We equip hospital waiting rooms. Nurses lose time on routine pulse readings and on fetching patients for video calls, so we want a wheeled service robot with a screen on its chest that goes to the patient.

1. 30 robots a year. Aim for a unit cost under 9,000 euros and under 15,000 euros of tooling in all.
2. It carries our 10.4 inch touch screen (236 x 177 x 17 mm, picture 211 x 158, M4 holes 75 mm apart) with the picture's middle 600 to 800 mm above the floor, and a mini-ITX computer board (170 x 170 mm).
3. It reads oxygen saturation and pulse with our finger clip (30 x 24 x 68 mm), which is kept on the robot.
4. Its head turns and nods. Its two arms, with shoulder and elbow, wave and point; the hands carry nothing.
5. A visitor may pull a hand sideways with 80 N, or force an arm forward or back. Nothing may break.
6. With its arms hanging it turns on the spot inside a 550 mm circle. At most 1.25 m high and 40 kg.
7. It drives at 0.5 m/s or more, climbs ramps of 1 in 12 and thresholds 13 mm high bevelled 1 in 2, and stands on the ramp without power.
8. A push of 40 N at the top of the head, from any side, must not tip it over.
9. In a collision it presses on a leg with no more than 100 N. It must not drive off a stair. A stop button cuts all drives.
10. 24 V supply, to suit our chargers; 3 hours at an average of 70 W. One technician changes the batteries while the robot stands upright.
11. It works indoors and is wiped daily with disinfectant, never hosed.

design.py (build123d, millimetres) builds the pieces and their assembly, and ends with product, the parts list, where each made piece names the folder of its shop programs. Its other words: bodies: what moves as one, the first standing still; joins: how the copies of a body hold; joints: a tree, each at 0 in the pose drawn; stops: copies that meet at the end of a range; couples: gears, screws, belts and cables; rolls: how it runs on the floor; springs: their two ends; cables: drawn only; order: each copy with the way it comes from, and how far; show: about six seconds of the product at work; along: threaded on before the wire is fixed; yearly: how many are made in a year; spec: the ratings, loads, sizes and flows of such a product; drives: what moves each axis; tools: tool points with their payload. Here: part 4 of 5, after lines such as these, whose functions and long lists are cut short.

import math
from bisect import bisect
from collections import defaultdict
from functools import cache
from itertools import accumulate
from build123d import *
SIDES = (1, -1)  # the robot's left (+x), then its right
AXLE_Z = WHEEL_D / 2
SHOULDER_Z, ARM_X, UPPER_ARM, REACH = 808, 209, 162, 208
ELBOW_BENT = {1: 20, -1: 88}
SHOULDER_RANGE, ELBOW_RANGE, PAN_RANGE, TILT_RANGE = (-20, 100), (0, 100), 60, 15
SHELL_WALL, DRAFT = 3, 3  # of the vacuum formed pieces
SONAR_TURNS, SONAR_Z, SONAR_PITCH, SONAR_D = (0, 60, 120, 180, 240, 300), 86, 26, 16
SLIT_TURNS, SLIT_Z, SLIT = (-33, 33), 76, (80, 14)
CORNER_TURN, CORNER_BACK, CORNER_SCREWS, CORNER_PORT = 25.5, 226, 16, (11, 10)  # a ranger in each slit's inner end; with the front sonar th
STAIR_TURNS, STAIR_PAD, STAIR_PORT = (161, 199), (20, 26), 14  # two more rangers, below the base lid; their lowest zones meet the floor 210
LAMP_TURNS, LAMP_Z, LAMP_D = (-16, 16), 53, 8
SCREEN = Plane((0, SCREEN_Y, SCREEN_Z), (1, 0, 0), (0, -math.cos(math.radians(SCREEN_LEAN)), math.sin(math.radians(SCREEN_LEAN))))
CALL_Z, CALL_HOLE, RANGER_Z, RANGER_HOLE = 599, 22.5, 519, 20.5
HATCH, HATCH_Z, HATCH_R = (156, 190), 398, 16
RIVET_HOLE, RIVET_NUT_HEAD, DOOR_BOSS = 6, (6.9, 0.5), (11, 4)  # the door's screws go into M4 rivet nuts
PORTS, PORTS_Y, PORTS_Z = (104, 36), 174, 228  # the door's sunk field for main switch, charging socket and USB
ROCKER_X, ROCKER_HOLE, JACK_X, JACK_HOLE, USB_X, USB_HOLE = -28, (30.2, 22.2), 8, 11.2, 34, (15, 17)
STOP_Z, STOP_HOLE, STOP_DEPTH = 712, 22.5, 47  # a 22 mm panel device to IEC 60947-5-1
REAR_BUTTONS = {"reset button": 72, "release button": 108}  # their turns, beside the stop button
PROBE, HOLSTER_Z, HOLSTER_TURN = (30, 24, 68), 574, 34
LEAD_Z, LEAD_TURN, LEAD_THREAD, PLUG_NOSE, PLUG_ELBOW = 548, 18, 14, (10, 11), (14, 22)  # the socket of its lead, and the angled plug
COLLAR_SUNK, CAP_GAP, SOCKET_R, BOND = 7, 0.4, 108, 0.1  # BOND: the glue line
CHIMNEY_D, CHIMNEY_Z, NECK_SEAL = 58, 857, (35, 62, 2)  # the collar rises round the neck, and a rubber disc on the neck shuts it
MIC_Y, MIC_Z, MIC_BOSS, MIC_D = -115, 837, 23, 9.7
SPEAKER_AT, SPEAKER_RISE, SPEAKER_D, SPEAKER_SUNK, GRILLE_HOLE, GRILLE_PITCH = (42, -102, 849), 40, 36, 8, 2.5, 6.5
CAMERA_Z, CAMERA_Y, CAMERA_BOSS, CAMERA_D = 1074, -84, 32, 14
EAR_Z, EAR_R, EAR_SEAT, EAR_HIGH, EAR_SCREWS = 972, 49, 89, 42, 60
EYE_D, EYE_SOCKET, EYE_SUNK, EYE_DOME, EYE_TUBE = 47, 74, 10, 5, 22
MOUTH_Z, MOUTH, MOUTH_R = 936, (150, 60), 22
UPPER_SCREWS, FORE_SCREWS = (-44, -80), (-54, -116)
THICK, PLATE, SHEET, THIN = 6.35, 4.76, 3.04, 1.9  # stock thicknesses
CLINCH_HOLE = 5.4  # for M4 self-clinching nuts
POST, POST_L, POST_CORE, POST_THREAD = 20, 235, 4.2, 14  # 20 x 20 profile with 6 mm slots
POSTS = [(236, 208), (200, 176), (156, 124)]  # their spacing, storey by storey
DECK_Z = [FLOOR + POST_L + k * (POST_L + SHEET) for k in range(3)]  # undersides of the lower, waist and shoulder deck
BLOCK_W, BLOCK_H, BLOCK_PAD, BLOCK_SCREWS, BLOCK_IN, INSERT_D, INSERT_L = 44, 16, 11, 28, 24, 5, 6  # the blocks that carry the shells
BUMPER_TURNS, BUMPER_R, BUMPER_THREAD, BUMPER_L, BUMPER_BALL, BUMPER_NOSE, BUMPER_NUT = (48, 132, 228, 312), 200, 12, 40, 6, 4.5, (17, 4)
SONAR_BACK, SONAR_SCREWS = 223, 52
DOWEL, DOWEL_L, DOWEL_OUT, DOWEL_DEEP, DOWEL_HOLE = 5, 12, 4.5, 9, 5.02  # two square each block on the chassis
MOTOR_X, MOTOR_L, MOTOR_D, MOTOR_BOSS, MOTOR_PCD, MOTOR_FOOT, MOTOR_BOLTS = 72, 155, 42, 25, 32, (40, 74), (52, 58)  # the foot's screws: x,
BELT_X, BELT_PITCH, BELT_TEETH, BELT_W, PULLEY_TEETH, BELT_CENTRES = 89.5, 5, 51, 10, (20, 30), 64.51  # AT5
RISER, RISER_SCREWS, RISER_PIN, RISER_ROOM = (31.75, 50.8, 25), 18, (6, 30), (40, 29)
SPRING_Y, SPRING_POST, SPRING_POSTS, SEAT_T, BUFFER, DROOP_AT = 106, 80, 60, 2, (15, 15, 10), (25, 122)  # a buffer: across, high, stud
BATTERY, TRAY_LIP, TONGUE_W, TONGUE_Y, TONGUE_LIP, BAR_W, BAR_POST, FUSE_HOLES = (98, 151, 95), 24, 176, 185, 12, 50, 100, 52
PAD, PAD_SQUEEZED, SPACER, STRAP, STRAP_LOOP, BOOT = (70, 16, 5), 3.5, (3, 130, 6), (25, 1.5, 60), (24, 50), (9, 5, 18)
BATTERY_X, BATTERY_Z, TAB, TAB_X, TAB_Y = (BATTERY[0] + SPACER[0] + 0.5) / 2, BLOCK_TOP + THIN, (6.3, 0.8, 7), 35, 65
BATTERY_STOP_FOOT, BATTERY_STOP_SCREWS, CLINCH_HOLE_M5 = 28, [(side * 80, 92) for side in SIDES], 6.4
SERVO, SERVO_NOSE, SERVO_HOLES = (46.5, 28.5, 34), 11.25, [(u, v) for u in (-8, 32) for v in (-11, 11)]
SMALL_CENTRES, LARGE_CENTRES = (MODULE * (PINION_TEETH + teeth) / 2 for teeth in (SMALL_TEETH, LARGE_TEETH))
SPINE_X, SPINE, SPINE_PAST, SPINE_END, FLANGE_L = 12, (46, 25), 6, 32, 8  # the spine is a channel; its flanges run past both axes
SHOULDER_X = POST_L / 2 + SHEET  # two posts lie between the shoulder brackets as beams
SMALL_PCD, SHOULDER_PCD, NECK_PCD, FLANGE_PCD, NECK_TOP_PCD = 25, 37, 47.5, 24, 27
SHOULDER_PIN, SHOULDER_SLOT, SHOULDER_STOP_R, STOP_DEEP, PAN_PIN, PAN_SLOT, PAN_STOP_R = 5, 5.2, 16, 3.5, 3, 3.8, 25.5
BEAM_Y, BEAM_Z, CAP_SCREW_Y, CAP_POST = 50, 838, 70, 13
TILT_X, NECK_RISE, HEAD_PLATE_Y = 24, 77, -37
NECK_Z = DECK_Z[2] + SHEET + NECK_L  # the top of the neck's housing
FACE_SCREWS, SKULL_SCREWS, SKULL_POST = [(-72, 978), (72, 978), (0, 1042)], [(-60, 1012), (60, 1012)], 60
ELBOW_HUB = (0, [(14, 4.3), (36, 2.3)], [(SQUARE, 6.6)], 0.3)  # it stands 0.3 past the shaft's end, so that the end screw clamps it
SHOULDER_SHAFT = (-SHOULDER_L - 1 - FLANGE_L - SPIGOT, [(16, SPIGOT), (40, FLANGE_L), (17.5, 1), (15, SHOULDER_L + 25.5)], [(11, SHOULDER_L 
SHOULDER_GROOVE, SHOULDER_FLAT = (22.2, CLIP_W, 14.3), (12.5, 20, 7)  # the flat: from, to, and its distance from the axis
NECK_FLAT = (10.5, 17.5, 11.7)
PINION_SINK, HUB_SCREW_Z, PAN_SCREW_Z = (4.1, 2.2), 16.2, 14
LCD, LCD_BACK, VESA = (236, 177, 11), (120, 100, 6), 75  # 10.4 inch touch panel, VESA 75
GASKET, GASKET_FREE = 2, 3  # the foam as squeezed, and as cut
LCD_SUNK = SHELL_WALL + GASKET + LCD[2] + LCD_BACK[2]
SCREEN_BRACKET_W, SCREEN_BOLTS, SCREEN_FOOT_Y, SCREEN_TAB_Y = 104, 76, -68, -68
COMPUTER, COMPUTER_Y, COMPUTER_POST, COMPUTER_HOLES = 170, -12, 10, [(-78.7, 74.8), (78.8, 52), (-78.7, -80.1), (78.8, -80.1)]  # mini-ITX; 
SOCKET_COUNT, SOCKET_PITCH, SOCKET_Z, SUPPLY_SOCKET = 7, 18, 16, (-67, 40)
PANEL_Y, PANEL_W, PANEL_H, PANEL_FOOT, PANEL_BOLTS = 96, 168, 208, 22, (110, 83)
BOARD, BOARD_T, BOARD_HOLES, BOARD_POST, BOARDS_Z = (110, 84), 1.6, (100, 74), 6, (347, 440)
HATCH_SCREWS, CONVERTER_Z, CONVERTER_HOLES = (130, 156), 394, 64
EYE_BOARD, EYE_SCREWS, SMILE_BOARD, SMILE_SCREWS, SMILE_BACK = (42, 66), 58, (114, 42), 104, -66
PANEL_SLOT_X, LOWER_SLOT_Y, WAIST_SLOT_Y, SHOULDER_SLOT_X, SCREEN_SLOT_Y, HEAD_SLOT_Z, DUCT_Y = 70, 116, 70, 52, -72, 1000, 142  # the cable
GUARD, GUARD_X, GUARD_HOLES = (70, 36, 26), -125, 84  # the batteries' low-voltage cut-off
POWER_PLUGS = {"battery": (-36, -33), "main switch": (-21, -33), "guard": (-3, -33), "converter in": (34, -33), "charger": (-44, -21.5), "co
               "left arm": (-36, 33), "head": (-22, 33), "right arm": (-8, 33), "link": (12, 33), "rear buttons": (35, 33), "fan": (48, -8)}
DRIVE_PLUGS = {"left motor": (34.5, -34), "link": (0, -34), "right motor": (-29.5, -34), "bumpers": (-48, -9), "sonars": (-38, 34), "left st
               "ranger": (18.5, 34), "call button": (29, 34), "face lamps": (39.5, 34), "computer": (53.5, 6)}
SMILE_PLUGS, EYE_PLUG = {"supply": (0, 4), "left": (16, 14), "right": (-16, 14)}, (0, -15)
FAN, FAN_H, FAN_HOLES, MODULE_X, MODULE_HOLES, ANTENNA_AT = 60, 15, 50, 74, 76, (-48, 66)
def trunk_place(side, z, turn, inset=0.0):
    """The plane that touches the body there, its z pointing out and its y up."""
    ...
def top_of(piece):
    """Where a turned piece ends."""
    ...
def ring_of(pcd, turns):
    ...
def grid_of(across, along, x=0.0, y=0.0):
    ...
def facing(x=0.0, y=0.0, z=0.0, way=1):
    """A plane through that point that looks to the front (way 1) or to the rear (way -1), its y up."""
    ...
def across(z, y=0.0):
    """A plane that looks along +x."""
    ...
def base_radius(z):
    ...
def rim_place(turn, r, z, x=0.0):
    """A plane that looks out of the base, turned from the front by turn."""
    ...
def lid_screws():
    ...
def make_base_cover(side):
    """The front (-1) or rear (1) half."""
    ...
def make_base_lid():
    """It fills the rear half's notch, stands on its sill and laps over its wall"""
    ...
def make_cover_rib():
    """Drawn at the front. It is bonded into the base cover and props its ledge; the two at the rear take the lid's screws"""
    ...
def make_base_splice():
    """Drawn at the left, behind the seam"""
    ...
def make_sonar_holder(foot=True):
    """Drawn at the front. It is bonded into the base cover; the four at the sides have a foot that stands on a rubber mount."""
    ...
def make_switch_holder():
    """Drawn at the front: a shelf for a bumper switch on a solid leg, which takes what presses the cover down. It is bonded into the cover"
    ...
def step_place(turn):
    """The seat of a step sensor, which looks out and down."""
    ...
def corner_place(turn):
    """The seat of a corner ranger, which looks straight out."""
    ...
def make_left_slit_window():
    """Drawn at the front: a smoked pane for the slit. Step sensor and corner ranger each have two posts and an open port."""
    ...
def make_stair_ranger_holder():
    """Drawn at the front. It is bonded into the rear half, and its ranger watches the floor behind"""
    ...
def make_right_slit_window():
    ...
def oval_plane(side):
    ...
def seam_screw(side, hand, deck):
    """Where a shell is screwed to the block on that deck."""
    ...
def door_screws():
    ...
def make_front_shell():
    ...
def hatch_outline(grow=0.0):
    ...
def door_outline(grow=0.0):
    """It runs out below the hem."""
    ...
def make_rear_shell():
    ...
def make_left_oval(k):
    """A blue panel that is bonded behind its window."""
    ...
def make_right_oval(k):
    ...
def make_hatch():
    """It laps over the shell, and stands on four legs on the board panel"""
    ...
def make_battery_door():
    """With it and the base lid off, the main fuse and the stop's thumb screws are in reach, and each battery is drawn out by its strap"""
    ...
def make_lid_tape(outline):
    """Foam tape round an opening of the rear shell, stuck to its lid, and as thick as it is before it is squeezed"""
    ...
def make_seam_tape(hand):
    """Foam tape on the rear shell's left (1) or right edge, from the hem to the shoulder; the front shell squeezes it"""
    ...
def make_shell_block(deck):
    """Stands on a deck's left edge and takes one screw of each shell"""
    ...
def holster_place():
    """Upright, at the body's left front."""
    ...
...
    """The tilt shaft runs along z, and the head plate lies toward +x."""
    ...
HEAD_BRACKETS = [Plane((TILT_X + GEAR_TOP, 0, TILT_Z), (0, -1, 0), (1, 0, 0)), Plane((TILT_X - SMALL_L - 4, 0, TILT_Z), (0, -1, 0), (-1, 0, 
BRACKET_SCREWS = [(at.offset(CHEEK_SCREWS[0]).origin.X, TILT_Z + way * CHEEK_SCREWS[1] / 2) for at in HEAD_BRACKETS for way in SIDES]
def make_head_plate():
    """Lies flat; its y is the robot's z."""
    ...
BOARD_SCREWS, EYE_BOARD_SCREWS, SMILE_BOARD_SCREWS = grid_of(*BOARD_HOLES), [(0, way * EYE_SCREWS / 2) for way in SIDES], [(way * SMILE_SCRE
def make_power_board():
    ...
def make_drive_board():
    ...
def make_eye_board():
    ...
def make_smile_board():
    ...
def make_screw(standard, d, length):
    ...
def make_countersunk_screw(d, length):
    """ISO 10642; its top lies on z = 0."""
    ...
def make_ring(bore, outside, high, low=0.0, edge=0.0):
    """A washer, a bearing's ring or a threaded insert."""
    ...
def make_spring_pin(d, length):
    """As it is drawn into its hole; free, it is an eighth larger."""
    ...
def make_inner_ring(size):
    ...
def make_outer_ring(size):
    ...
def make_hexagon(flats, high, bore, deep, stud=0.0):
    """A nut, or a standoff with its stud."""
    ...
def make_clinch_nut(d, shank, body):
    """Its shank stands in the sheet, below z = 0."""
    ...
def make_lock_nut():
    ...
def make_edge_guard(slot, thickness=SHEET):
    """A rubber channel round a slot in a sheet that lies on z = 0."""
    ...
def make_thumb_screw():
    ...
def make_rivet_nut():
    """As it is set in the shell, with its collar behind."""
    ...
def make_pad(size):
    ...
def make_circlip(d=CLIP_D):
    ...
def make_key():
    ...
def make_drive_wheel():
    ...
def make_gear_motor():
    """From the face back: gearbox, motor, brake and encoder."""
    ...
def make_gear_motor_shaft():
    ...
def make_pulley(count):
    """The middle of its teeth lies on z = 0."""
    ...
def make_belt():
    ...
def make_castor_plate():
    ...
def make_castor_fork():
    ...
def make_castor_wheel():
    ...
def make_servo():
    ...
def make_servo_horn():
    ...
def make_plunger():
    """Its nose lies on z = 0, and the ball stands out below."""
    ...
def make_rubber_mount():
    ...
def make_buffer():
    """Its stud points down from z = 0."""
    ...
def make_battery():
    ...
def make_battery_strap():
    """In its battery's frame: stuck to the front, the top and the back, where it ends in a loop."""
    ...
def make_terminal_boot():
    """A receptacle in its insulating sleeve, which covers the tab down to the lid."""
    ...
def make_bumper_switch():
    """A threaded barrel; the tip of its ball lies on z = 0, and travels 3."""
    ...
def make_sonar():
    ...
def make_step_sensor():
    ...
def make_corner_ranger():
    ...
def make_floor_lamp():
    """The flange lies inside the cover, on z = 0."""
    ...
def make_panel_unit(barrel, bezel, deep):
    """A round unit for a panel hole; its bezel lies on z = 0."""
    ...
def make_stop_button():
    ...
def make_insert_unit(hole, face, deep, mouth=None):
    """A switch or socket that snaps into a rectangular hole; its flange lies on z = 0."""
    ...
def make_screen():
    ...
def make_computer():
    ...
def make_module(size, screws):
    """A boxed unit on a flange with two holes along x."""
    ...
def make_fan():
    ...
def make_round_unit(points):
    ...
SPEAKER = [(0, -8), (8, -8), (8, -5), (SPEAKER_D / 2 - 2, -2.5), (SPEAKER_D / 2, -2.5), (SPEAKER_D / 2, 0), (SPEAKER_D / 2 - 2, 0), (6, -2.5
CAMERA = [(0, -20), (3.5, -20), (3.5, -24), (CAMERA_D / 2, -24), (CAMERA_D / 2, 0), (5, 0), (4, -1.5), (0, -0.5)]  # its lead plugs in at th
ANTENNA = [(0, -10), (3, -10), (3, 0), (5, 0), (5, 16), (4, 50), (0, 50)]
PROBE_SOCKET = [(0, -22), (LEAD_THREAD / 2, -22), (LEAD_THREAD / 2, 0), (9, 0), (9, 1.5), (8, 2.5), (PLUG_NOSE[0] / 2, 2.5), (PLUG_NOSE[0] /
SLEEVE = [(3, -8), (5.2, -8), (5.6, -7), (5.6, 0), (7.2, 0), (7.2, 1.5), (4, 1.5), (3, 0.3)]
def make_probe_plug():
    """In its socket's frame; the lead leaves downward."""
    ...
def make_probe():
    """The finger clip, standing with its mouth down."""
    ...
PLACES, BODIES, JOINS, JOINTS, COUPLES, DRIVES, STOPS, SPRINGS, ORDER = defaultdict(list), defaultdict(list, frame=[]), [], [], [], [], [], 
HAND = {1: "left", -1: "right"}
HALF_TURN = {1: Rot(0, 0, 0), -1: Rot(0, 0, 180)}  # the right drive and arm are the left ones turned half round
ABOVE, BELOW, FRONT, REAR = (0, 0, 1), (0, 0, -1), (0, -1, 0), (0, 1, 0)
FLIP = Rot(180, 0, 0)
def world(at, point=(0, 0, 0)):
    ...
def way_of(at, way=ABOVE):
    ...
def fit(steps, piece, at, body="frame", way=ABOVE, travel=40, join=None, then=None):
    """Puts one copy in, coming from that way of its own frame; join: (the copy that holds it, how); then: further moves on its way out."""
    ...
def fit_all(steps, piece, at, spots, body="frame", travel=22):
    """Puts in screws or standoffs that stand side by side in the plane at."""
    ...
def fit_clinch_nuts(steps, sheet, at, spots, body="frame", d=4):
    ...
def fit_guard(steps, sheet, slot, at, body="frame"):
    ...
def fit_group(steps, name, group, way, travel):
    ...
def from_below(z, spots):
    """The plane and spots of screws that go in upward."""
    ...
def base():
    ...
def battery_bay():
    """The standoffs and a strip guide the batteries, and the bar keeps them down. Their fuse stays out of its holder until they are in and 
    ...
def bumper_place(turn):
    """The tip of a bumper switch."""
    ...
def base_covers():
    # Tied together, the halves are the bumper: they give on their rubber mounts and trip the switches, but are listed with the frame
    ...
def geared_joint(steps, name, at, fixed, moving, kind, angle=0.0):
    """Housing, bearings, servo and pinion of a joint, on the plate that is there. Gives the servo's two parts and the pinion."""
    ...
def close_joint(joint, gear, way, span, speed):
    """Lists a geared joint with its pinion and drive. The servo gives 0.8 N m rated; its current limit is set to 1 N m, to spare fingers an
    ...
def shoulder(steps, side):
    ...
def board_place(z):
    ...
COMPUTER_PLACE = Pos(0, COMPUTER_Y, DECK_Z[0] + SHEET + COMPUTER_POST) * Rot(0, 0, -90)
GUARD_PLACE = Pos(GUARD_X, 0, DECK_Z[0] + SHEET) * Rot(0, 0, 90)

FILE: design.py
def deck(k):
    name, group, top = ("Lower", "Waist", "Shoulder")[k], [], Pos(0, 0, DECK_Z[k] + SHEET)
    plate = fit(group, f"{name} deck", Pos(0, 0, DECK_Z[k]))
    for at in [[Pos(0, LOWER_SLOT_Y)], [Pos(0, WAIST_SLOT_Y)], [Pos(side * SHOULDER_SLOT_X, 0) * Rot(0, 0, 90) for side in SIDES]][k]:
        fit_guard(group, plate, name, Pos(0, 0, DECK_Z[k]) * at)
    for side in SIDES:
        block = fit(group, f"{name} shell block", HALF_TURN[side])
        for shell in SIDES:
            fit(group, "Insert M4", HALF_TURN[side] * seam_screw(shell, 1, k).offset(-SHELL_WALL - BOND).location, travel=10, join=(block, "press"))  # melted in
    fit_all(group, "Screw M3x10", top * Pos(0, 0, 6), block_screws(k))
    if k == 0:
        panel = fit(group, "Board panel", Pos())
        fit_clinch_nuts(group, panel, facing(0, PANEL_Y, HATCH_Z).location, grid_of(*HATCH_SCREWS))
        for side in SIDES:
            fit_guard(group, panel, "Panel", facing(side * PANEL_SLOT_X, PANEL_Y + SHEET, HATCH_Z).location * Rot(0, 0, 90))
        fit_all(group, "Screw M3x6", *from_below(DECK_Z[0], [(side * PANEL_BOLTS[0] / 2, PANEL_BOLTS[1]) for side in SIDES]))
        fit_all(group, "Standoff M3x10", top, COMPUTER_SCREWS)
        fit(group, "Computer", COMPUTER_PLACE)
        fit_all(group, "Screw M3x6", top * Pos(0, 0, COMPUTER_POST + BOARD_T), COMPUTER_SCREWS)
        fit(group, "Battery guard", GUARD_PLACE)
        fit_all(group, "Screw M3x6", top * Pos(0, 0, 2), GUARD_SCREWS)
        fit(group, "Converter", facing(0, PANEL_Y, CONVERTER_Z).location)
        fit_all(group, "Screw M3x6", facing(0, PANEL_Y - 2, CONVERTER_Z).location, [(side * CONVERTER_HOLES / 2, 0) for side in SIDES])
        for board, z in zip(("Power board", "Drive board"), BOARDS_Z):
            fit_all(group, "Standoff M3x6", board_place(z), BOARD_SCREWS)
            fit(group, board, board_place(z) * Pos(0, 0, BOARD_POST))
            fit_all(group, "Screw M3x6", board_place(z) * Pos(0, 0, BOARD_POST + BOARD_T), BOARD_SCREWS)
    elif k == 1:
        fit(group, "Fan", top)
        fit_all(group, "Screw M3x20", top * Pos(0, 0, FAN_H), grid_of(FAN_HOLES, FAN_HOLES), travel=26)
        for piece, side in (("Oximeter module", 1), ("Amplifier", -1)):
            fit(group, piece, top * Pos(side * MODULE_X, 0, 0) * Rot(0, 0, 90))
        fit_all(group, "Screw M3x6", top * Pos(0, 0, 2), grid_of(2 * MODULE_X, MODULE_HOLES))
    else:
        at = PAN_JOINT.location
        joint = geared_joint(group, "head pan", at, "frame", "neck", "pan")
        fit(group, "Neck", at, "neck", BELOW, 110)
        gear = fit(group, "Pan gear", at, "neck")
        fit(group, "Pan stop pin", at * Pos(-PAN_STOP_R, 0, 0.8), "neck", travel=16, join=(gear, "press"))
        fit(group, "Set screw M4x8", at * across(PAN_SCREW_Z).offset(NECK_FLAT[2] + 8).location, "neck", travel=12)
        close_joint(joint, gear, BELOW, (-PAN_RANGE, PAN_RANGE), 90)
        fit(group, "Antenna", top * Pos(*ANTENNA_AT, 0))
        fit(group, "Antenna nut", Pos(*ANTENNA_AT, DECK_Z[2]) * FLIP, travel=12)
        for side in SIDES:
            shoulder(group, side)
        for side in SIDES:
            fit(group, "Post", across(BEAM_Z, side * BEAM_Y).offset(-POST_L / 2).location, way=(0, 1, 0))
        for side in SIDES:
            fit_all(group, "Screw M5x12", HALF_TURN[side] * across(BEAM_Z).offset(SHOULDER_X).location, [(way * BEAM_Y, 0) for way in SIDES])
    if k < 2:
        fit_all(group, "Post", top, grid_of(*POSTS[k + 1]), travel=60)
        fit_all(group, "Screw M5x12", *from_below(DECK_Z[k], grid_of(*POSTS[k + 1])))
    fit_group(ORDER, f"{name.lower()} deck unit", group, ABOVE, 60)
    fit_all(ORDER, "Screw M5x12", top, grid_of(*POSTS[k]))


def screen_and_collar():
    group, back = [], SCREEN.offset(-LCD_SUNK - THIN).location
    screen = fit(group, "Screen", SCREEN.offset(-SHELL_WALL - GASKET).location)
    fit(group, "Screen gasket", SCREEN.offset(-SHELL_WALL - GASKET).location, join=(screen, "glue"))
    fit_guard(group, fit(group, "Screen bracket", Pos(), way=REAR), "Screen", SCREEN.offset(-LCD_SUNK).location * Pos(0, SCREEN_SLOT_Y) * FLIP)
    fit_all(group, "Screw M4x8", back * FLIP, grid_of(VESA, VESA))
    fit_group(ORDER, "screen unit", group, FRONT, 90)
    for k, y in ((1, SCREEN_FOOT_Y), (2, SCREEN_TAB_Y)):
        fit_all(ORDER, "Screw M3x6", Pos(0, y, DECK_Z[k] + SHEET + THIN), [(side * SCREEN_BOLTS / 2, 0) for side in SIDES])
    group = []
    collar = fit(group, "Collar", Pos())
    for side in SIDES:
        fit(group, "Speaker", speaker_place(side).offset(-SPEAKER_SUNK).location, way=BELOW, travel=14, join=(collar, "glue"))
    fit(group, "Microphone", facing(0, MIC_Y + 2, MIC_Z).location * FLIP, travel=28, join=(collar, "glue"))
    fit_group(ORDER, "collar unit", group, ABOVE, 130)
    fit_all(ORDER, "Screw M3x8", Pos(0, 0, NECK_Z + 4), ring_of(NECK_PCD, (90, 210, 330)), travel=80)
    fit(ORDER, "Neck seal", Pos(0, 0, CHIMNEY_Z), "neck", travel=65, join=("Neck-1", "press"))


def lead_place():
    """The face of the probe's socket."""
    return trunk_place(-1, LEAD_Z, LEAD_TURN, -0.15).location


def shells():
    group = []
    shell = fit(group, "Front shell", Pos())
    for side in SIDES:
        for row in ("upper", "middle", "lower"):
            fit(group, f"{HAND[side].title()} {row} oval", Pos(), way=tuple(-oval_plane(side).z_dir), travel=60, join=(shell, "glue"))
    for piece, nut, z, proud in (("Call button", "Button nut", CALL_Z, 0.05), ("Ranger", "Ranger nut", RANGER_Z, 0.42)):
        fit(group, piece, trunk_place(-1, z, 90, -proud).location)
        fit(group, nut, trunk_place(-1, z, 90, SHELL_WALL + 0.25).location * FLIP)
    holster = fit(group, "Probe holster", Pos(), way=tuple(holster_place().z_dir), join=(shell, "glue"))
    socket = fit(group, "Probe socket", lead_place())
    fit(group, "Probe socket nut", trunk_place(-1, LEAD_Z, LEAD_TURN, SHELL_WALL + 0.3).location * FLIP, travel=25)
    fit_group(ORDER, "front shell unit", group, FRONT, 220)
    group = []
    shell = fit(group, "Rear shell", Pos())
    for hand in SIDES:
        fit(group, f"{HAND[hand].title()} seam tape", Pos(), way=FRONT, travel=10, join=(shell, "glue"))
    for at in door_screws():
        fit(group, "Rivet nut M4", at.location, travel=14, join=(shell, "crimp"))
    for name, turn in REAR_BUTTONS.items():
        fit(group, name.capitalize(), trunk_place(1, STOP_Z, turn, -0.05).location)
        fit(group, "Button nut", trunk_place(1, STOP_Z, turn, SHELL_WALL + 0.25).location * FLIP)
    fit(group, "Stop button", trunk_place(1, STOP_Z, 90).location, travel=50)
    fit(group, "Button nut", trunk_place(1, STOP_Z, 90, SHELL_WALL + 0.1).location * FLIP, travel=45)
    fit_group(ORDER, "rear shell unit", group, REAR, 220)
    for at in [seam_screw(side, hand, k).location for side in SIDES for hand in SIDES for k in range(3)]:
        fit(ORDER, "Screw M4x8", at * Pos(0, 0, 0.06), travel=12)
    group = []
    hatch = fit(group, "Hatch", Pos())
    fit(group, "Hatch tape", Pos(), way=FRONT, travel=80, join=(hatch, "glue"))
    fit_group(ORDER, "hatch unit", group, REAR, 100)
    fit_all(ORDER, "Screw M4x10", board_place(HATCH_Z) * Pos(0, 0, 4), grid_of(*HATCH_SCREWS), travel=90)
    fit(ORDER, "Probe plug", lead_place(), travel=12, join=(socket, "press"))
    at = holster_place()
    fit(ORDER, "Probe", Plane(at.origin + at.z_dir * 18 - Vector(0, 0, 17), at.x_dir, (0, 0, 1)).location, travel=45, join=(holster, "rests"))


def batteries():
    """They go into the finished robot, as they do when they are changed."""
    out = [[0, 200, 0]]
    for side in SIDES:
        group, at = [], Pos(side * BATTERY_X, 0, BATTERY_Z)
        battery = fit(group, "Battery", at)
        fit(group, "Battery strap", at, travel=70, join=(battery, "glue"))
        fit_group(ORDER, f"{HAND[side]} battery unit", group, REAR, 330)
        for way in SIDES:
            fit(ORDER, "Terminal boot", at * Pos(way * TAB_X, TAB_Y, BATTERY[2]), travel=10, join=(battery, "clamp"), then=out)
    fit(ORDER, "Battery stop", Pos(0, 0, BATTERY_Z), travel=3, then=out)
    for spot in BATTERY_STOP_SCREWS:
        fit(ORDER, "Thumb screw", Pos(*spot, BATTERY_Z + THIN), travel=14, then=out)
    fit(ORDER, "Base lid", Pos(), way=REAR, travel=90)
    for at in lid_screws():
        fit(ORDER, "Screw M4x12", at.offset(SHELL_WALL + BOND + 0.02).location, travel=16)
    group, field = [], facing(0, PORTS_Y, PORTS_Z, -1).location
    door = fit(group, "Battery door", Pos())
    fit(group, "Door tape", Pos(), way=FRONT, join=(door, "glue"))
    fit(group, "Main switch", field * Pos(ROCKER_X, 0, 0), join=(door, "snap"))
    fit(group, "USB socket", field * Pos(USB_X, 0, 0), join=(door, "snap"))
    fit(group, "Charging socket", field * Pos(JACK_X, 0, 0))
    fit(group, "Charging socket nut", field * Pos(JACK_X, 0, -2) * FLIP)
    fit_group(ORDER, "battery door unit", group, REAR, 60)
    for at in door_screws():
        fit(ORDER, "Screw M4x12", at.offset(DOOR_BOSS[1]).location, travel=16)


def shoulder_cap(side):
    """It is lifted off the shells, and drawn out over the arm."""
    fit(ORDER, f"{HAND[side].title()} shoulder cap", Pos(), travel=16, then=[[side * 5, 0, 12], [side * 200, 0, 0]])
    fit_all(ORDER, "Screw M4x10", HALF_TURN[side] * across(BEAM_Z).offset(SHOULDER_X + 4).location, [(way * CAP_SCREW_Y, 0) for way in SIDES], travel=70)


def forearm_half(steps, name, low, side):
    """The outer (1) or inner half with its hub, which an end screw clamps on the shaft's square."""
    half, body, at, group = {1: "outer", -1: "inner"}[side], f"{name} forearm", low * hub_place(side).location, []
    shell = fit(group, f"Forearm {half} half", low, body)
    fit(group, "Elbow hub", at, body, BELOW, 40, (shell, "glue"))
    fit_group(steps, f"{body} {half} unit", group, way_of(at), 40)
    fit(steps, "Washer M3", at * Pos(0, 0, top_of(ELBOW_HUB)), body, travel=10)
    fit(steps, "Screw M3x8", at * Pos(0, 0, top_of(ELBOW_HUB) + 0.8), body, travel=12)


def arm(side):
    name, turn, bent, group = HAND[side], HALF_TURN[side], ELBOW_BENT[side], []
    upper, fore = f"{name} upper arm", f"{name} forearm"
    at, top = turn * ELBOW_JOINT.location, turn * Pos(ARM_X, 0, SHOULDER_Z)
    low, out, pivot = top * Pos(0, 0, -UPPER_ARM) * Rot(-side * bent, 0, 0), (1, 0, 0), at * Rot(0, 0, side * bent)
    fit(group, "Arm spine", at, upper)
    joint = geared_joint(group, f"{name} elbow", at, upper, fore, "small", side * bent)
    fit(group, "Elbow shaft", pivot, fore, BELOW, 60)
    gear = fit(group, "Small gear", pivot, fore, travel=20)
    close_joint(joint, gear, (0, 0, side), [limit - bent for limit in ELBOW_RANGE], 90)
    fit(group, "Upper arm inner half", top, upper, (-1, 0, 0))
    forearm_half(group, name, low, -1)
    fit_group(ORDER, f"{name} arm", group, (side, 0, 0), 50)
    fit_all(ORDER, "Screw M3x8", at * Pos(UPPER_ARM, 0, 0) * FLIP, ring_of(FLANGE_PCD, (0, 90, 180, 270)), upper)
    fit(ORDER, "Upper arm outer half", top, upper, out, 50)
    fit_all(ORDER, "Tapping screw 2.9x13", top * across(0).offset(3 - SPINE_X).location, [(0, z) for z in UPPER_SCREWS], upper, 55)
    fit(ORDER, "Fist", low, fore, out)
    forearm_half(ORDER, name, low, 1)
    fit_all(ORDER, "Tapping screw 2.9x9.5", low * across(0).offset(3).location, [(0, z) for z in FORE_SCREWS], fore, 45)


def head():
    at, group = TILT_JOINT.location, []
    fit(ORDER, "Neck bracket", Pos(), "neck")
    fit_all(ORDER, "Screw M3x8", Pos(0, 0, NECK_Z + NECK_RISE + SHEET), ring_of(NECK_TOP_PCD, (45, 135, 225, 315)), "neck")
    joint = geared_joint(ORDER, "head tilt", at, "neck", "head", "small")
    fit(ORDER, "Tilt shaft", at, "head", BELOW, 60)
    close_joint(joint, fit(ORDER, "Small gear", at, "head", travel=20), ABOVE, (-TILT_RANGE, TILT_RANGE), 60)
    for cheek in HEAD_BRACKETS:
        fit(ORDER, "Head bracket", cheek.location, "head", travel=12)
        fit(ORDER, "Washer M3", cheek.offset(SHEET).location, "head", travel=10)
        fit(ORDER, "Screw M3x8", cheek.offset(SHEET + 0.8).location, "head", travel=12)
    plate = fit(ORDER, "Head plate", facing(0, HEAD_PLATE_Y).location, "head")
    fit_clinch_nuts(ORDER, plate, facing(0, HEAD_PLATE_Y - SHEET).location, SKULL_SCREWS, "head")
    fit_guard(ORDER, plate, "Head", facing(0, HEAD_PLATE_Y, HEAD_SLOT_Z).location, "head")
    fit_all(ORDER, "Screw M3x6", facing(0, HEAD_PLATE_Y + SHEET, 0, -1).location, [(-x, z) for x, z in BRACKET_SCREWS], "head", 10)
    face = fit(group, "Face shell", Pos(), "head")
    panel = fit(group, "Mouth panel", Pos(), "head", REAR, 110, (face, "glue"))
    fit(group, "Smile lens", Pos(), "head", FRONT, join=(panel, "glue"))
    board = facing(0, SMILE_BACK + BOARD_T, MOUTH_Z + 4).location
    fit(group, "Smile board", board, "head", BELOW, 70)
    fit_all(group, "Tapping screw 2.2x6.5", board * FLIP, SMILE_BOARD_SCREWS, "head")
    for side in SIDES:
        seat, board = eye_place(side).offset(-EYE_SUNK).location, eye_place(side).offset(-EYE_TUBE - BOARD_T).location
        lens = fit(group, "Eye lens", seat, "head", join=(face, "glue"))
        fit(group, "Eye light", seat, "head", join=(lens, "glue"))
        fit(group, "Eye board", board, "head", BELOW, 14)
        fit_all(group, "Tapping screw 2.2x6.5", board * FLIP, EYE_BOARD_SCREWS, "head", 10)
    crest = fit(group, "Crest", Pos(), "head", (0, -0.6, 0.8), 60, (face, "glue"))
    fit(group, "Camera", facing(0, CAMERA_Y + 1, CAMERA_Z).location, "head", join=(crest, "glue"))
    fit_group(ORDER, "face unit", group, (0, -0.8, 0.6), 150)
    back = facing(0, HEAD_PLATE_Y, 0, -1).location
    fit_all(ORDER, "Tapping screw 2.9x9.5", back, FACE_SCREWS, "head", 12)
    fit_all(ORDER, "Standoff M4x60", back, SKULL_SCREWS, "head")
    fit(ORDER, "Skull", Pos(), "head", (0, 0.86, 0.51), 150)
    fit_all(ORDER, "Screw M4x8", back * Pos(0, 0, SKULL_POST + 4), SKULL_SCREWS, "head", 70)
    for side in SIDES:
        fit(ORDER, "Ear", ear_place(side).location, "head")
        fit_all(ORDER, "Tapping screw 2.9x9.5", ear_place(side).offset(3).location, [(way * EAR_SCREWS / 2, 0) for way in SIDES], "head", 50)


# Screws that turn or shake get medium thread locker, which is not drawn
base()
battery_bay()
for storey in range(3):
    deck(storey)
screen_and_collar()
head()
base_covers()
shells()
for hand in SIDES:
    arm(hand)
for hand in SIDES:
    shoulder_cap(hand)
batteries()


def copies(piece, shape):
    return [at * shape for at in PLACES[piece]]


CABLES = []


def end(at, point=(0, 0, 0), way=ABOVE, body="frame"):
    """A terminal, and the way that its cable leaves it."""
    return [body, world(at, point), way_of(at, way)]


def on(body, *points):
    return [(body, p) for p in points]


def cable(d, start, between, stop, finish="black rubber"):
    """Lays a cable from one terminal to another, smoothly through the points between; these lie on the frame unless they name a body, and may name their way."""
    points = [start, *(p if isinstance(p[0], str) else ("frame", p) for p in between), [*stop[:2], [-v for v in stop[2]]]]
    spots = [Vector(*p[1]) for p in points]
    ways = [None, *(((b - a) / (b - a).length ** 2 + (c - b) / (c - b).length ** 2).normalized() for a, b, c in zip(spots, spots[1:], spots[2:])), None]
    CABLES.append({"d": d, "finish": finish, "through": [[p[0], list(p[1]), p[2] if len(p) > 2 else [round(v, 3) for v in way]] for p, way in zip(points, ways)]})


def power(name, along=0.0):
    return end(board_place(BOARDS_Z[0]), (POWER_PLUGS[name][0] + along, POWER_PLUGS[name][1], BOARD_POST + BOARD_T))


def drive(name, along=0.0):
    return end(board_place(BOARDS_Z[1]), (DRIVE_PLUGS[name][0] + along, DRIVE_PLUGS[name][1], BOARD_POST + BOARD_T))


def computer(k):
    """From a socket of the computer, straight out for the plug's length and then up: the terminal and these points."""
    socket = COMPUTER_PLACE * Pos(SOCKET_PITCH * (k - (SOCKET_COUNT - 1) / 2), COMPUTER / 2, BOARD_T + SOCKET_Z)
    return end(socket, (0, -8, 0), REAR), [end(socket, (0, 38, 0), REAR), world(socket, (0, 56, 20)), world(socket, (0, 38, 62))]


def computer_cable(d, k, between, stop):
    socket, way = computer(k)
    cable(d, socket, [*way, *between], stop)


def battery_tab(side, outer):
    return end(Pos(side * (BATTERY_X + outer * TAB_X), TAB_Y, BATTERY_Z + BATTERY[2] + BOOT[2]))


def servo(at, centres, socket, body="frame"):
    return end(at, (centres + SERVO[0] - SERVO_NOSE - 4, 6 * socket, 10 - SERVO[2]), (1, 0, 0), body)


def rim(turn, r, z):
    return world(Rot(0, 0, turn), (0, -r, z))


def down(plug, lane):
    """From a plug of either board, along the duct and through the lower deck."""
    x, _, z = plug[1]
    return [(x, DUCT_Y - 2, z - 22), (lane, DUCT_Y, 322)] * (z > 345) + [(x, DUCT_Y - 6, z - 2)] * (z <= 345) + [((x + 3 * lane) / 4 if z <= 345 else lane, DUCT_Y - 1, 300), (lane, LOWER_SLOT_Y + 3, DECK_Z[0] + 1)]


def up(plug, lane):
    """From a plug, over the top of the board panel and through the waist deck."""
    x, _, z = plug[1]
    return [(x, DUCT_Y - 1, z + 24)] * (z < 440) + [(lane, DUCT_Y - 4, 465)] * (z < 440) + [(lane, 124, 494), (lane, 98, 504), (lane, WAIST_SLOT_Y + 4, 521), (lane, WAIST_SLOT_Y - 4, 560)]


def aside(side, shift=0.0):
    """Close under the lower deck to a rear post, so that the batteries' way out stays free."""
    return [(side * 72, 96 - shift, DECK_Z[0] - 5), (side * 106, 76 - shift, DECK_Z[0] - 12), (side * 124, 62 - shift, 238)]


def forward(side, shift=0.0):
    """From there past the battery to the front."""
    return [*aside(side, shift), (side * (132 + shift), -10, 200), (side * (141 + shift), -92, 160), (side * 130, -138, 132)]


def from_computer(x, y):
    """Up from the computer, through the waist deck."""
    return [((x + 100) / 2, y / 2, 440), (x, y - 6, 488), (x, y, DECK_Z[1]), (x, y, 555)]


def supply_cables():
    for side, finish in ((1, "red rubber"), (-1, "black rubber")):
        plug, tab = power("battery", side * 2.5), battery_tab(side, 1)
        cable(3.5, plug, [*down(plug, 36 + 2 * side), (20 + side * 55, 88, 256)], tab, finish)
    for side in SIDES:  # the link between the batteries runs through their fuse
        fuse = end(Pos(side * 14, 10, BATTERY_Z + BAR_POST + SHEET + 12), way=REAR)
        cable(3.5, battery_tab(side, -1), [(side * 15.5, 52, 237), (side * 14.5, 30, 229)], fuse, "red rubber")
    field = facing(0, PORTS_Y, PORTS_Z, -1).location  # these leads hang slack, so that the door can be laid down
    cable(4, power("main switch"), [*down(power("main switch"), 22), (40, 100, 240), (44, 104, 196), (32, 120, 205)], end(field, (ROCKER_X, 0, -22), BELOW))
    cable(3, power("charger"), [*down(power("charger"), 28), (14, 100, 240), (4, 106, 196), (-6, 126, 208)], end(field, (JACK_X, 0, -16), BELOW))
    computer_cable(3.5, 0, [(116, 52, 384), (126, 96, 350), (92, 122, 312), (46, 118, 288), (10, 106, 262), (-40, 102, 225), (-44, 106, 196), (-36, 124, 208)], end(field, (USB_X, 0, -20), BELOW))
    cable(5, power("guard"), [(-8, DUCT_Y + 3, 315), (-55, DUCT_Y + 4, 306), (-102, 118, 300), (GUARD_X + 1, 80, 298)], end(GUARD_PLACE, (GUARD[0] / 2, 0, GUARD[2] / 2), (1, 0, 0)))
    cable(4, power("converter in"), [(-42, DUCT_Y - 2, 322), (-64, 130, 345), (-PANEL_SLOT_X, 97, 352), (-50, 80, 340), (-22, 80, 339)], end(Pos(-10, 80, CONVERTER_Z - 37), way=BELOW))
    cable(4, power("converter out"), [(51, DUCT_Y - 4, 344), (68, 130, 354), ("frame", (PANEL_SLOT_X, 104, 355), FRONT), (52, 80, 340), (24, 80, 337)], end(Pos(10, 80, CONVERTER_Z - 37), way=BELOW))
    cable(6, power("link"), [(-6, DUCT_Y - 2, 393)], drive("link"))
    cable(4, power("computer"), [(43, 132, 368), (67, 120, 378), (PANEL_SLOT_X, 90, 378), (52, 60, 350)], end(COMPUTER_PLACE, (*SUPPLY_SOCKET, BOARD_T + 13)))
    plug = power("rear buttons", -6.25)
    cable(3, plug, [*up(plug, -12), (-4, 58, 660), (0, 61, 695)], end(trunk_place(1, STOP_Z, 90).location, (0, 0, -STOP_DEPTH), BELOW), "red rubber")
    for turn, pin, lane in zip(REAR_BUTTONS.values(), (0, 6.25), (4, -16)):
        at, plug = trunk_place(1, STOP_Z, turn).location, power("rear buttons", pin)
        cable(2.5, plug, [*up(plug, lane), world(at, (0, -60, -48)), world(at, (0, -14, -46))], end(at, (0, 0, -30), BELOW))
    cable(2.5, power("fan"), up(power("fan"), -8)[:-1] + [(-4, 55, 536)], end(Pos(0, FAN / 2, DECK_Z[1] + SHEET + 8), way=REAR))
    socket, way = computer(4)
    for x, start, way in ((12, power("screen"), up(power("screen"), 12)), (-12, socket, way + from_computer(-34, 62))):  # supply; video and touch
        back = [world(SCREEN.location, (x, y, z)) for y, z in ((-84, -60), (-68, -26))]
        cable(4, start, [*way, (x, 20, 600), *back], end(SCREEN.location, (x, -LCD_BACK[1] / 2, 3 - LCD_SUNK), FRONT))


def base_cables():
    for side, way in ((1, [*aside(-1), (-126, -10, 200)]), (-1, aside(1)[:2] + [(116, 70, 225)])):
        face, plug = HALF_TURN[side] * Pos(MOTOR_X - MOTOR_L - 5, -BELT_CENTRES, AXLE_Z + 8), drive(f"{HAND[side]} motor")
        cable(5, plug, [*down(plug, -side * 34), *way, *(world(face, p) for p in ((-24, -10, 80), (-16, -24, 44), (-16, -21, 13), (-12, -5, 2)))], end(face, way=(-1, 0, 0)))

    def sonar(turn):
        return end(rim_place(turn, SONAR_BACK, SONAR_Z).location, (0, 5, -BOARD_T - 6), BELOW)

    def chain(start, between, stop, hand):
        cable(3, start, [rim(hand * turn, r, z) for turn, r, z in between], stop)

    cable(3, drive("sonars"), [*down(drive("sonars"), 42), *aside(1, -5), (146, 86, 175), rim(120, 190, 112)], sonar(120))
    for hand in SIDES:  # one chain round the base; at the rear it keeps under the batteries' way
        corner = end(corner_place(hand * CORNER_TURN).location, (0, 0, -BOARD_T - 4), BELOW)
        stair = end(corner_place(hand * STAIR_TURNS[0]).location, (0, 0, -BOARD_T - 4), BELOW)
        chain(sonar(hand * 120), [(124, 200, 99), (132, 212, 106), (141, 203, 98), (148, 198, 92), (155, 199, 90), (160, 202, 86)], stair, hand)
        chain(stair, [(162, 205, 86), (168.5, 205, 94), (176, 202, 93)], sonar(180), hand)
        chain(sonar(0), [(4, 202, 96), (12, 200, 104), (20, 196, 102), (24.5, 200, 88)], corner, hand)
        chain(corner, [(26.5, 205, 86), (33, 207, 106), (48, 213, 108), (56, 201, 100)], sonar(hand * 60), hand)
    chain(sonar(-120), [(116, 203, 101), (108, 214, 120), (90, 214, 126), (72, 214, 120), (64, 203, 101)], sonar(-60), -1)
    for side, lane in ((1, 16), (-1, -12)):
        turn, plug = side * SLIT_TURNS[1], drive(f"{HAND[side]} step")
        cable(3, plug, [*down(plug, lane), *forward(side, 5), rim(turn, 196, 98)], end(step_place(turn).location, (0, 0, -1.75), BELOW))
    lamps = [end(rim_place(turn, base_radius(LAMP_Z) - SHELL_WALL - 8.35, LAMP_Z).location, way=BELOW) for turn in LAMP_TURNS]
    rise = [[rim(turn, 216, 62), rim(turn, 217, 100)] for turn in LAMP_TURNS]
    cable(2.5, drive("floor lamps"), [*down(drive("floor lamps"), -18), *forward(-1, 9), rim(-21, 194, 128), rim(-16.5, 204, 120), *rise[0][::-1]], lamps[0])
    cable(2.5, lamps[0], [*rise[0], rim(0, 218, 122), *rise[1][::-1]], lamps[1])

    def switch(turn, lead):
        return end(bumper_place(turn), (2 * lead, 0, BUMPER_NOSE + BUMPER_L))

    front, rear = BUMPER_TURNS[:2]
    for hand in SIDES:  # the four closed contacts lie in one loop: a bump or a broken wire opens it
        plug = drive("bumpers", -hand)
        cable(1.6, plug, [*down(plug, hand * 6), *aside(hand, -9), (hand * 142, 104, 170), rim(hand * rear, 198, 118)], switch(hand * rear, hand))
        cable(1.6, switch(hand * rear, -hand), [rim(hand * turn, r, z) for turn, r, z in ((rear - 4, 201, 112), (105, 206, 130), (75, 206, 130), (front + 4, 201, 112))], switch(hand * front, hand))
    rise = [(front - 4, 201, 112), (30, 200, 136), (19.5, 196, 142)]
    cable(1.6, switch(front, -1), [rim(*p) for p in rise] + [rim(0, 200, 142)] + [rim(-turn, r, z) for turn, r, z in rise[::-1]], switch(-front, 1))


def body_cables():
    top = DECK_Z[1] + SHEET
    cable(2.5, drive("ranger"), [*up(drive("ranger"), -20)[:2], (-20, 0, 500), (-5, -85, 508)], end(trunk_place(-1, RANGER_Z, 90).location, (0, -6, -19.6), BELOW))
    cable(2.5, drive("call button"), [*up(drive("call button"), -26), (-50, -20, 585), (-60, -60, 592), (-60, -94, 597), (-45, -107, 599), (-14, -104, 599)], end(trunk_place(-1, CALL_Z, 90).location, (0, 0, -30), BELOW))
    computer_cable(4, 6, [(60, -20, 400), (-45, 42, 405), (-PANEL_SLOT_X, 84, 428), (-69, 104, 443)], end(board_place(BOARDS_Z[1]), (*DRIVE_PLUGS["computer"], BOARD_POST + 5), (1, 0, 0)))
    computer_cable(2.5, 5, from_computer(-40, 68), end(Pos(*ANTENNA_AT, DECK_Z[2] + SHEET - 10), way=BELOW))
    computer_cable(3.5, 1, [*from_computer(38, 66)[:-1], (36, 56, 537), (38, 34, 540)], end(Pos(MODULE_X - 22, 20, top + 9), way=(-1, 0, 0)))
    computer_cable(3.5, 3, [*from_computer(-29, 65)[:-1], (-30, 56, 537), (-38, 34, 540)], end(Pos(20 - MODULE_X, 20, top + 9), way=(1, 0, 0)))
    for side in SIDES:
        way = [(side * 46, -62, 815), (side * SHOULDER_SLOT_X, -14, 775), (side * SHOULDER_SLOT_X, -12, 735), (side * 20 - 48, -12, 620)]
        cable(2.5, end(speaker_place(side).location, (0, 0, -SPEAKER_SUNK - 8), BELOW), way, end(Pos(side * 8 - MODULE_X, -12, top + 16)))
    cable(2.5, end(Pos(0, MIC_Y + 6.5, MIC_Z), way=REAR), [(0, -91, MIC_Z), (-20, -62, 812), (-SHOULDER_SLOT_X, -2, 775), (-SHOULDER_SLOT_X, 0, 735)], end(Pos(-MODULE_X, 8, top + 16)))
    socket, rest = lead_place(), holster_place()
    loop = [(170, -62, 500), (171, -85, 458), (175, -104, 400), (184, -122, 310), (170, -144, 400), (166, -130, 600), (164, -121, 640), (160, -110, 646)]
    cable(3, end(Pos(MODULE_X + 14, -31, top + 9), way=FRONT), [(96, -46, 538)], end(socket, (0, 0, -22), BELOW))
    cable(3, end(socket, (0, -PLUG_ELBOW[1], PLUG_ELBOW[0]), FRONT), loop, end(Pos(rest.origin + rest.z_dir * 18), (0, 0, PROBE[2] - 17)))


def arm_cables(side):
    turn, upper, name = HALF_TURN[side], f"{HAND[side]} upper arm", f"{HAND[side]} arm"
    at = turn * SHOULDER_JOINT.location
    rise = [(80, 90, 660), (132, 93, 745)] if side > 0 else [(-105, 20, 640), (-136, -78, 730)]
    cable(3, power(name), [*up(power(name), {1: 28, -1: -4}[side]), *rise, world(turn, (141, 89, 785))], servo(at, LARGE_CENTRES, 1))
    slack = [world(turn, p) for p in ((133, 87, 814), (108, 84, 812), (82, 56, 808), (70, 20, SHOULDER_Z), (78, 3, SHOULDER_Z))]
    bore = [end(at, (0, 0, top_of(SHOULDER_SHAFT)), BELOW), end(at, (0, 0, SHOULDER_SHAFT[0]), BELOW, upper)]
    inside = bore + on(upper, *(world(turn, p) for p in ((214, 5, 798), (220, 12, 765), (221, 11, 730))))
    cable(3, servo(at, LARGE_CENTRES, -1), slack + inside, servo(turn * ELBOW_JOINT.location, SMALL_CENTRES, 1, upper))


def through_neck(x, y):
    return [(x, y + 8, 715), end(Pos(x, y, 742)), end(Pos(x, y, NECK_Z + NECK_RISE), body="neck")]


def head_cables():
    cable(3, power("head"), [*up(power("head"), 20), (26, 96, 700), (16, 101, 762)], servo(PAN_JOINT.location, LARGE_CENTRES, 1))
    behind = on("neck", (0, 18, 930), (0, 56, 927), (0, 74, 931), (0, 77, 944))
    cable(3, servo(PAN_JOINT.location, LARGE_CENTRES, -1), [(-16, 99, 770), (-24, 96, 738), (-16, 45, 708), *through_neck(0, 4), *behind], servo(TILT_JOINT.location, SMALL_CENTRES, -1, "neck"))
    smile = facing(0, SMILE_BACK + BOARD_T, MOUTH_Z + 4).location
    ahead = on("neck", (5, -19, 934)) + on("head", (8, -26, 960), (8, -27, 988), (6, -40, 1001), (3, -50, 985), (0, -50, 957))
    cable(3, drive("face lamps"), [*up(drive("face lamps"), -33), (-10, 35, 660), *through_neck(3.5, -3), *ahead], end(smile, (*SMILE_PLUGS["supply"], 0), BELOW, "head"))
    for side in SIDES:
        eye = eye_place(side).offset(-EYE_TUBE - BOARD_T).location
        for pin, finish in ((-1, "red rubber"), (1, "black rubber")):
            plugs = [end(at, (x + pin, y, 0), BELOW, "head") for at, (x, y) in ((smile, SMILE_PLUGS[HAND[side]]), (eye, EYE_PLUG))]
            cable(1.4, plugs[0], on("head", (side * 24 + pin, -51, 971)), plugs[1], finish)
    ahead = on("neck", (-2, -20, 934)) + on("head", (0, -27, 965), (0, -26, 1040), (0, -36, 1067))
    computer_cable(3.5, 2, [*from_computer(33, 70), (12, 35, 660), *through_neck(-3.5, -3), *ahead], end(Pos(0, CAMERA_Y + 21, CAMERA_Z), way=REAR, body="head"))


supply_cables()
base_cables()
body_cables()
head_cables()
for hand in SIDES:
    arm_cables(hand)


if __name__ == "__main__":
    assembly = Compound(children=[
        *copies("Front base cover", make_base_cover(-1)),  # Front base cover
        *copies("Rear base cover", make_base_cover(1)),  # Rear base cover
        *copies("Base splice", make_base_splice()),  # Base splice
        *copies("Front shell", make_front_shell()),  # Front shell
        *copies("Rear shell", make_rear_shell()),  # Rear shell
        *copies("Hatch", make_hatch()),  # Hatch
        *copies("Battery door", make_battery_door()),  # Battery door
        *copies("Left upper oval", make_left_oval(0)),  # Left upper oval
        *copies("Left middle oval", make_left_oval(1)),  # Left middle oval
        *copies("Left lower oval", make_left_oval(2)),  # Left lower oval
        *copies("Right upper oval", make_right_oval(0)),  # Right upper oval
        *copies("Right middle oval", make_right_oval(1)),  # Right middle oval
        *copies("Right lower oval", make_right_oval(2)),  # Right lower oval

        *copies("Left shoulder cap", make_left_shoulder_cap()),  # Left shoulder cap
        *copies("Right shoulder cap", make_right_shoulder_cap()),  # Right shoulder cap
        *copies("Collar", make_collar()),  # Collar
        *copies("Face shell", make_face_shell()),  # Face shell
        *copies("Skull", make_skull()),  # Skull
        *copies("Crest", make_crest()),  # Crest
        *copies("Ear", make_ear()),  # Ear
        *copies("Eye lens", make_eye_lens()),  # Eye lens
        *copies("Eye light", make_eye_light()),  # Eye light
        *copies("Mouth panel", make_mouth_panel()),  # Mouth panel
        *copies("Smile lens", make_smile_lens()),  # Smile lens
        *copies("Upper arm outer half", make_upper_arm_half(1)),  # Upper arm outer half
        *copies("Upper arm inner half", make_upper_arm_half(-1)),  # Upper arm inner half
        *copies("Forearm outer half", make_forearm_half(1)),  # Forearm outer half
        *copies("Forearm inner half", make_forearm_half(-1)),  # Forearm inner half
        *copies("Fist", make_fist()),  # Fist
        *copies("Sonar holder", make_sonar_holder()),  # Sonar holder
        *copies("Middle sonar holder", make_sonar_holder(False)),  # Middle sonar holder
        *copies("Stair ranger holder", make_stair_ranger_holder()),  # Stair ranger holder
        *copies("Switch holder", make_switch_holder()),  # Switch holder
        *copies("Left slit window", make_left_slit_window()),  # Left slit window
        *copies("Right slit window", make_right_slit_window()),  # Right slit window
        *copies("Cover rib", make_cover_rib()),  # Cover rib
        *copies("Base lid", make_base_lid()),  # Base lid
        *copies("Probe holster", make_probe_holster()),  # Probe holster
        *copies("Screen gasket", make_screen_gasket()),  # Screen gasket
        *copies("Neck seal", make_neck_seal()),  # Neck seal
        *copies("Lower shell block", make_shell_block(0)),  # Lower shell block
        *copies("Lower deck", make_deck(0)),  # Lower deck
        *copies("Waist shell block", make_shell_block(1)),  # Waist shell block
        *copies("Waist deck", make_deck(1)),  # Waist deck
        *copies("Shoulder shell block", make_shell_block(2)),  # Shoulder shell block
        *copies("Shoulder deck", make_deck(2)),  # Shoulder deck
        *copies("Chassis", make_chassis()),  # Chassis
        *copies("Ballast plate", make_ballast_plate()),  # Ballast plate
        *copies("Post", make_post()),  # Post
        *copies("Battery tray", make_battery_tray()),  # Battery tray
        *copies("Battery bar", make_battery_bar()),  # Battery bar
        *copies("Battery stop", make_battery_stop()),  # Battery stop
        *copies("Board panel", make_board_panel()),  # Board panel
        *copies("Screen bracket", make_screen_bracket()),  # Screen bracket
        *copies("Bearing block", make_bearing_block()),  # Bearing block
        *copies("Axle", make_axle()),  # Axle
        *copies("Motor bracket", make_motor_bracket()),  # Motor bracket
        *copies("Castor carrier", make_castor_carrier()),  # Castor carrier
        *copies("Swing shaft", make_swing_shaft()),  # Swing shaft
        *copies("Swing bearing", make_swing_bearing()),  # Swing bearing
        *copies("Castor riser", make_castor_riser()),  # Castor riser
        *copies("Spring seat", make_spring_seat()),  # Spring seat
        *copies("Spring cap", make_spring_cap()),  # Spring cap
        *copies("Castor spring", make_castor_spring()),  # Castor spring
        *copies("Skid", make_skid()),  # Skid
        *copies("Small housing", make_small_housing()),  # Small housing
        *copies("Shoulder housing", make_shoulder_housing()),  # Shoulder housing
        *copies("Neck housing", make_neck_housing()),  # Neck housing
        *copies("Elbow shaft", make_elbow_shaft()),  # Elbow shaft
        *copies("Elbow hub", make_elbow_hub()),  # Elbow hub
        *copies("Tilt shaft", make_tilt_shaft()),  # Tilt shaft
        *copies("Shoulder shaft", make_shoulder_shaft()),  # Shoulder shaft
        *copies("Neck", make_neck()),  # Neck
        *copies("Pinion", make_pinion()),  # Pinion
        *copies("Small gear", make_small_gear()),  # Small gear
        *copies("Shoulder gear", make_shoulder_gear()),  # Shoulder gear
        *copies("Pan gear", make_pan_gear()),  # Pan gear
        *copies("Detent hub", make_detent_hub()),  # Detent hub
        *copies("Shoulder bracket", make_shoulder_bracket()),  # Shoulder bracket
        *copies("Arm spine", make_arm_spine()),  # Arm spine
        *copies("Neck bracket", make_neck_bracket()),  # Neck bracket
        *copies("Head bracket", make_head_bracket()),  # Head bracket
        *copies("Head plate", make_head_plate()),  # Head plate
        *copies("Power board", make_power_board()),  # Power board
        *copies("Drive board", make_drive_board()),  # Drive board
        *copies("Eye board", make_eye_board()),  # Eye board
        *copies("Smile board", make_smile_board()),  # Smile board
        *copies("Gear motor", make_gear_motor()),  # Gear motor
        *copies("Gear motor shaft", make_gear_motor_shaft()),  # Gear motor shaft
        *copies("Motor pulley", make_pulley(20)),  # Motor pulley
        *copies("Wheel pulley", make_pulley(30)),  # Wheel pulley
        *copies("Belt", make_belt()),  # Belt
        *copies("Drive wheel", make_drive_wheel()),  # Drive wheel
        *copies("Castor plate", make_castor_plate()),  # Castor plate
        *copies("Castor fork", make_castor_fork()),  # Castor fork
        *copies("Castor wheel", make_castor_wheel()),  # Castor wheel
        *copies("Servo", make_servo()),  # Servo
        *copies("Servo horn", make_servo_horn()),  # Servo horn
        *copies("Ball plunger", make_plunger()),  # Ball plunger
        *copies("Rubber mount", make_rubber_mount()),  # Rubber mount
        *copies("Battery", make_battery()),  # Battery
        *copies("Battery strap", make_battery_strap()),  # Battery strap
        *copies("Terminal boot", make_terminal_boot()),  # Terminal boot
        *copies("Bumper switch", make_bumper_switch()),  # Bumper switch
        *copies("Switch nut", make_hexagon(*BUMPER_NUT, BUMPER_THREAD, BUMPER_NUT[1])),  # Switch nut
        *copies("Sonar", make_sonar()),  # Sonar
        *copies("Step sensor", make_step_sensor()),  # Step sensor
        *copies("Corner ranger", make_corner_ranger()),  # Corner ranger
        *copies("Floor lamp", make_floor_lamp()),  # Floor lamp
        *copies("Call button", make_panel_unit(22, 28, 30)),  # Call button
        *copies("Button nut", make_hexagon(26, 3, 22, 3)),  # Button nut
        *copies("Ranger", make_panel_unit(20, 24, 20)),  # Ranger
        *copies("Ranger nut", make_hexagon(24, 3, 20, 3)),  # Ranger nut
        *copies("Stop button", make_stop_button()),  # Stop button
        *copies("Reset button", make_panel_unit(22, 28, 30)),  # Reset button
        *copies("Release button", make_panel_unit(22, 28, 30)),  # Release button
        *copies("Main switch", make_insert_unit(ROCKER_HOLE, (24, 16), 22)),  # Main switch
        *copies("USB socket", make_insert_unit(USB_HOLE, None, 20, (12.5, 5))),  # USB socket
        *copies("Charging socket", make_panel_unit(11, 14, 16)),  # Charging socket
        *copies("Charging socket nut", make_hexagon(14, 2, 11, 2)),  # Charging socket nut
        *copies("Screen", make_screen()),  # Screen
        *copies("Computer", make_computer()),  # Computer
        *copies("Converter", make_module((52, 74, 32), CONVERTER_HOLES)),  # Converter
        *copies("Battery guard", make_module(GUARD, GUARD_HOLES)),  # Battery guard
        *copies("Oximeter module", make_module((62, 44, 18), MODULE_HOLES)),  # Oximeter module
        *copies("Amplifier", make_module((62, 40, 16), MODULE_HOLES)),  # Amplifier
        *copies("Fan", make_fan()),  # Fan
        *copies("Speaker", make_round_unit(SPEAKER)),  # Speaker
        *copies("Microphone", make_ring(0, MIC_D, 4.5)),  # Microphone
        *copies("Camera", make_round_unit(CAMERA)),  # Camera
        *copies("Antenna", make_round_unit(ANTENNA)),  # Antenna
        *copies("Antenna nut", make_hexagon(10, 2, 6, 2)),  # Antenna nut
        *copies("Probe", make_probe()),  # Probe
        *copies("Probe plug", make_probe_plug()),  # Probe plug
        *copies("Probe socket", make_round_unit(PROBE_SOCKET)),  # Probe socket
        *copies("Probe socket nut", make_hexagon(17, 3, LEAD_THREAD, 3)),  # Probe socket nut
        *copies("Key", make_key()),  # Key
        *copies("Circlip", make_circlip()),  # Circlip
        *copies("Shoulder circlip", make_circlip(SHOULDER_GROOVE[2])),  # Shoulder circlip
        *copies("Block dowel", make_ring(0, DOWEL + 0.01, DOWEL_L, 0, 0.4)),  # Block dowel
        *copies("Buffer", make_buffer()),  # Buffer
        *copies("Thumb screw", make_thumb_screw()),  # Thumb screw
        *copies("Rivet nut M4", make_rivet_nut()),  # Rivet nut M4
        *copies("Washer M3", make_ring(3.2, 9, 0.8)),  # Washer M3
        *copies("Standoff M3x6", make_hexagon(5.5, 6, 3, 5, 6)),  # Standoff M3x6
        *copies("Standoff M3x10", make_hexagon(5.5, 10, 3, 6, 6)),  # Standoff M3x10
        *copies("Standoff M4x60", make_hexagon(7, 60, 4, 8, 8)),  # Standoff M4x60
        *copies("Standoff M5x80", make_hexagon(8, SPRING_POST, 5, 12, 8)),  # Standoff M5x80
        *copies("Standoff M5x100", make_hexagon(8, BAR_POST, 5, 12, 8)),  # Standoff M5x100
        *copies("Lower edge guard", make_edge_guard("Lower")),  # Lower edge guard
        *copies("Waist edge guard", make_edge_guard("Waist")),  # Waist edge guard
        *copies("Shoulder edge guard", make_edge_guard("Shoulder")),  # Shoulder edge guard
        *copies("Panel edge guard", make_edge_guard("Panel")),  # Panel edge guard
        *copies("Screen edge guard", make_edge_guard("Screen", THIN)),  # Screen edge guard
        *copies("Head edge guard", make_edge_guard("Head")),  # Head edge guard
        *copies("Hatch tape", make_lid_tape(hatch_outline)),  # Hatch tape
        *copies("Door tape", make_lid_tape(door_outline)),  # Door tape
        *copies("Left seam tape", make_seam_tape(1)),  # Left seam tape
        *copies("Right seam tape", make_seam_tape(-1)),  # Right seam tape
        *copies("Battery pad", make_pad(PAD)),  # Battery pad
        *copies("Battery fuse", make_module((40, 20, 22), FUSE_HOLES)),  # Battery fuse
        *copies("Shoulder stop pin", make_ring(0, SHOULDER_PIN + 0.01, 12, 0, 0.4)),  # Shoulder stop pin
        *copies("Pan stop pin", make_spring_pin(PAN_PIN, 8)),  # Pan stop pin
        *copies("Riser pin", make_spring_pin(*RISER_PIN)),  # Riser pin
        *copies("Cable sleeve", make_round_unit(SLEEVE)),  # Cable sleeve
        *copies("Battery spacer", make_pad(SPACER)),  # Battery spacer
        *copies("Lock nut M4", make_lock_nut()),  # Lock nut M4
        *copies("Clinch nut M4", make_clinch_nut(4, CLINCH_HOLE, 7.9)),  # Clinch nut M4
        *copies("Clinch nut M5", make_clinch_nut(5, CLINCH_HOLE_M5, 8.7)),  # Clinch nut M5
        *copies("Insert M4", make_ring(4, INSERT_D, INSERT_L, -INSERT_L)),  # Insert M4
        *copies("Bearing 6001 inner ring", make_inner_ring("6001")),  # Bearing 6001 inner ring
        *copies("Bearing 6001 outer ring", make_outer_ring("6001")),  # Bearing 6001 outer ring
        *copies("Bearing 6802 inner ring", make_inner_ring("6802")),  # Bearing 6802 inner ring
        *copies("Bearing 6802 outer ring", make_outer_ring("6802")),  # Bearing 6802 outer ring
        *copies("Bearing 688 inner ring", make_inner_ring("688")),  # Bearing 688 inner ring
        *copies("Bearing 688 outer ring", make_outer_ring("688")),  # Bearing 688 outer ring
        *copies("Bearing 6805 inner ring", make_inner_ring("6805")),  # Bearing 6805 inner ring
        *copies("Bearing 6805 outer ring", make_outer_ring("6805")),  # Bearing 6805 outer ring
        *copies("Screw M2.5x6", make_screw("ISO7380", 2.5, 6)),  # Screw M2.5x6
        *copies("Screw M3x6", make_screw("ISO7380", 3, 6)),  # Screw M3x6
        *copies("Screw M3x8", make_screw("ISO7380", 3, 8)),  # Screw M3x8
        *copies("Screw M3x10", make_screw("ISO7380", 3, 10)),  # Screw M3x10
        *copies("Screw M4x8", make_screw("ISO7380", 4, 8)),  # Screw M4x8
        *copies("Screw M4x10", make_screw("ISO7380", 4, 10)),  # Screw M4x10
        *copies("Screw M4x12", make_screw("ISO7380", 4, 12)),  # Screw M4x12
        *copies("Screw M5x12", make_screw("ISO7380", 5, 12)),  # Screw M5x12
        *copies("Screw M5x16", make_screw("ISO7380", 5, 16)),  # Screw M5x16
        *copies("Countersunk screw M5x16", make_countersunk_screw(5, 16)),  # Countersunk screw M5x16
        *copies("Screw M6x8", make_screw("ISO7380", 6, 8)),  # Screw M6x8
        *copies("Screw M6x16", make_screw("ISO7380", 6, 16)),  # Screw M6x16
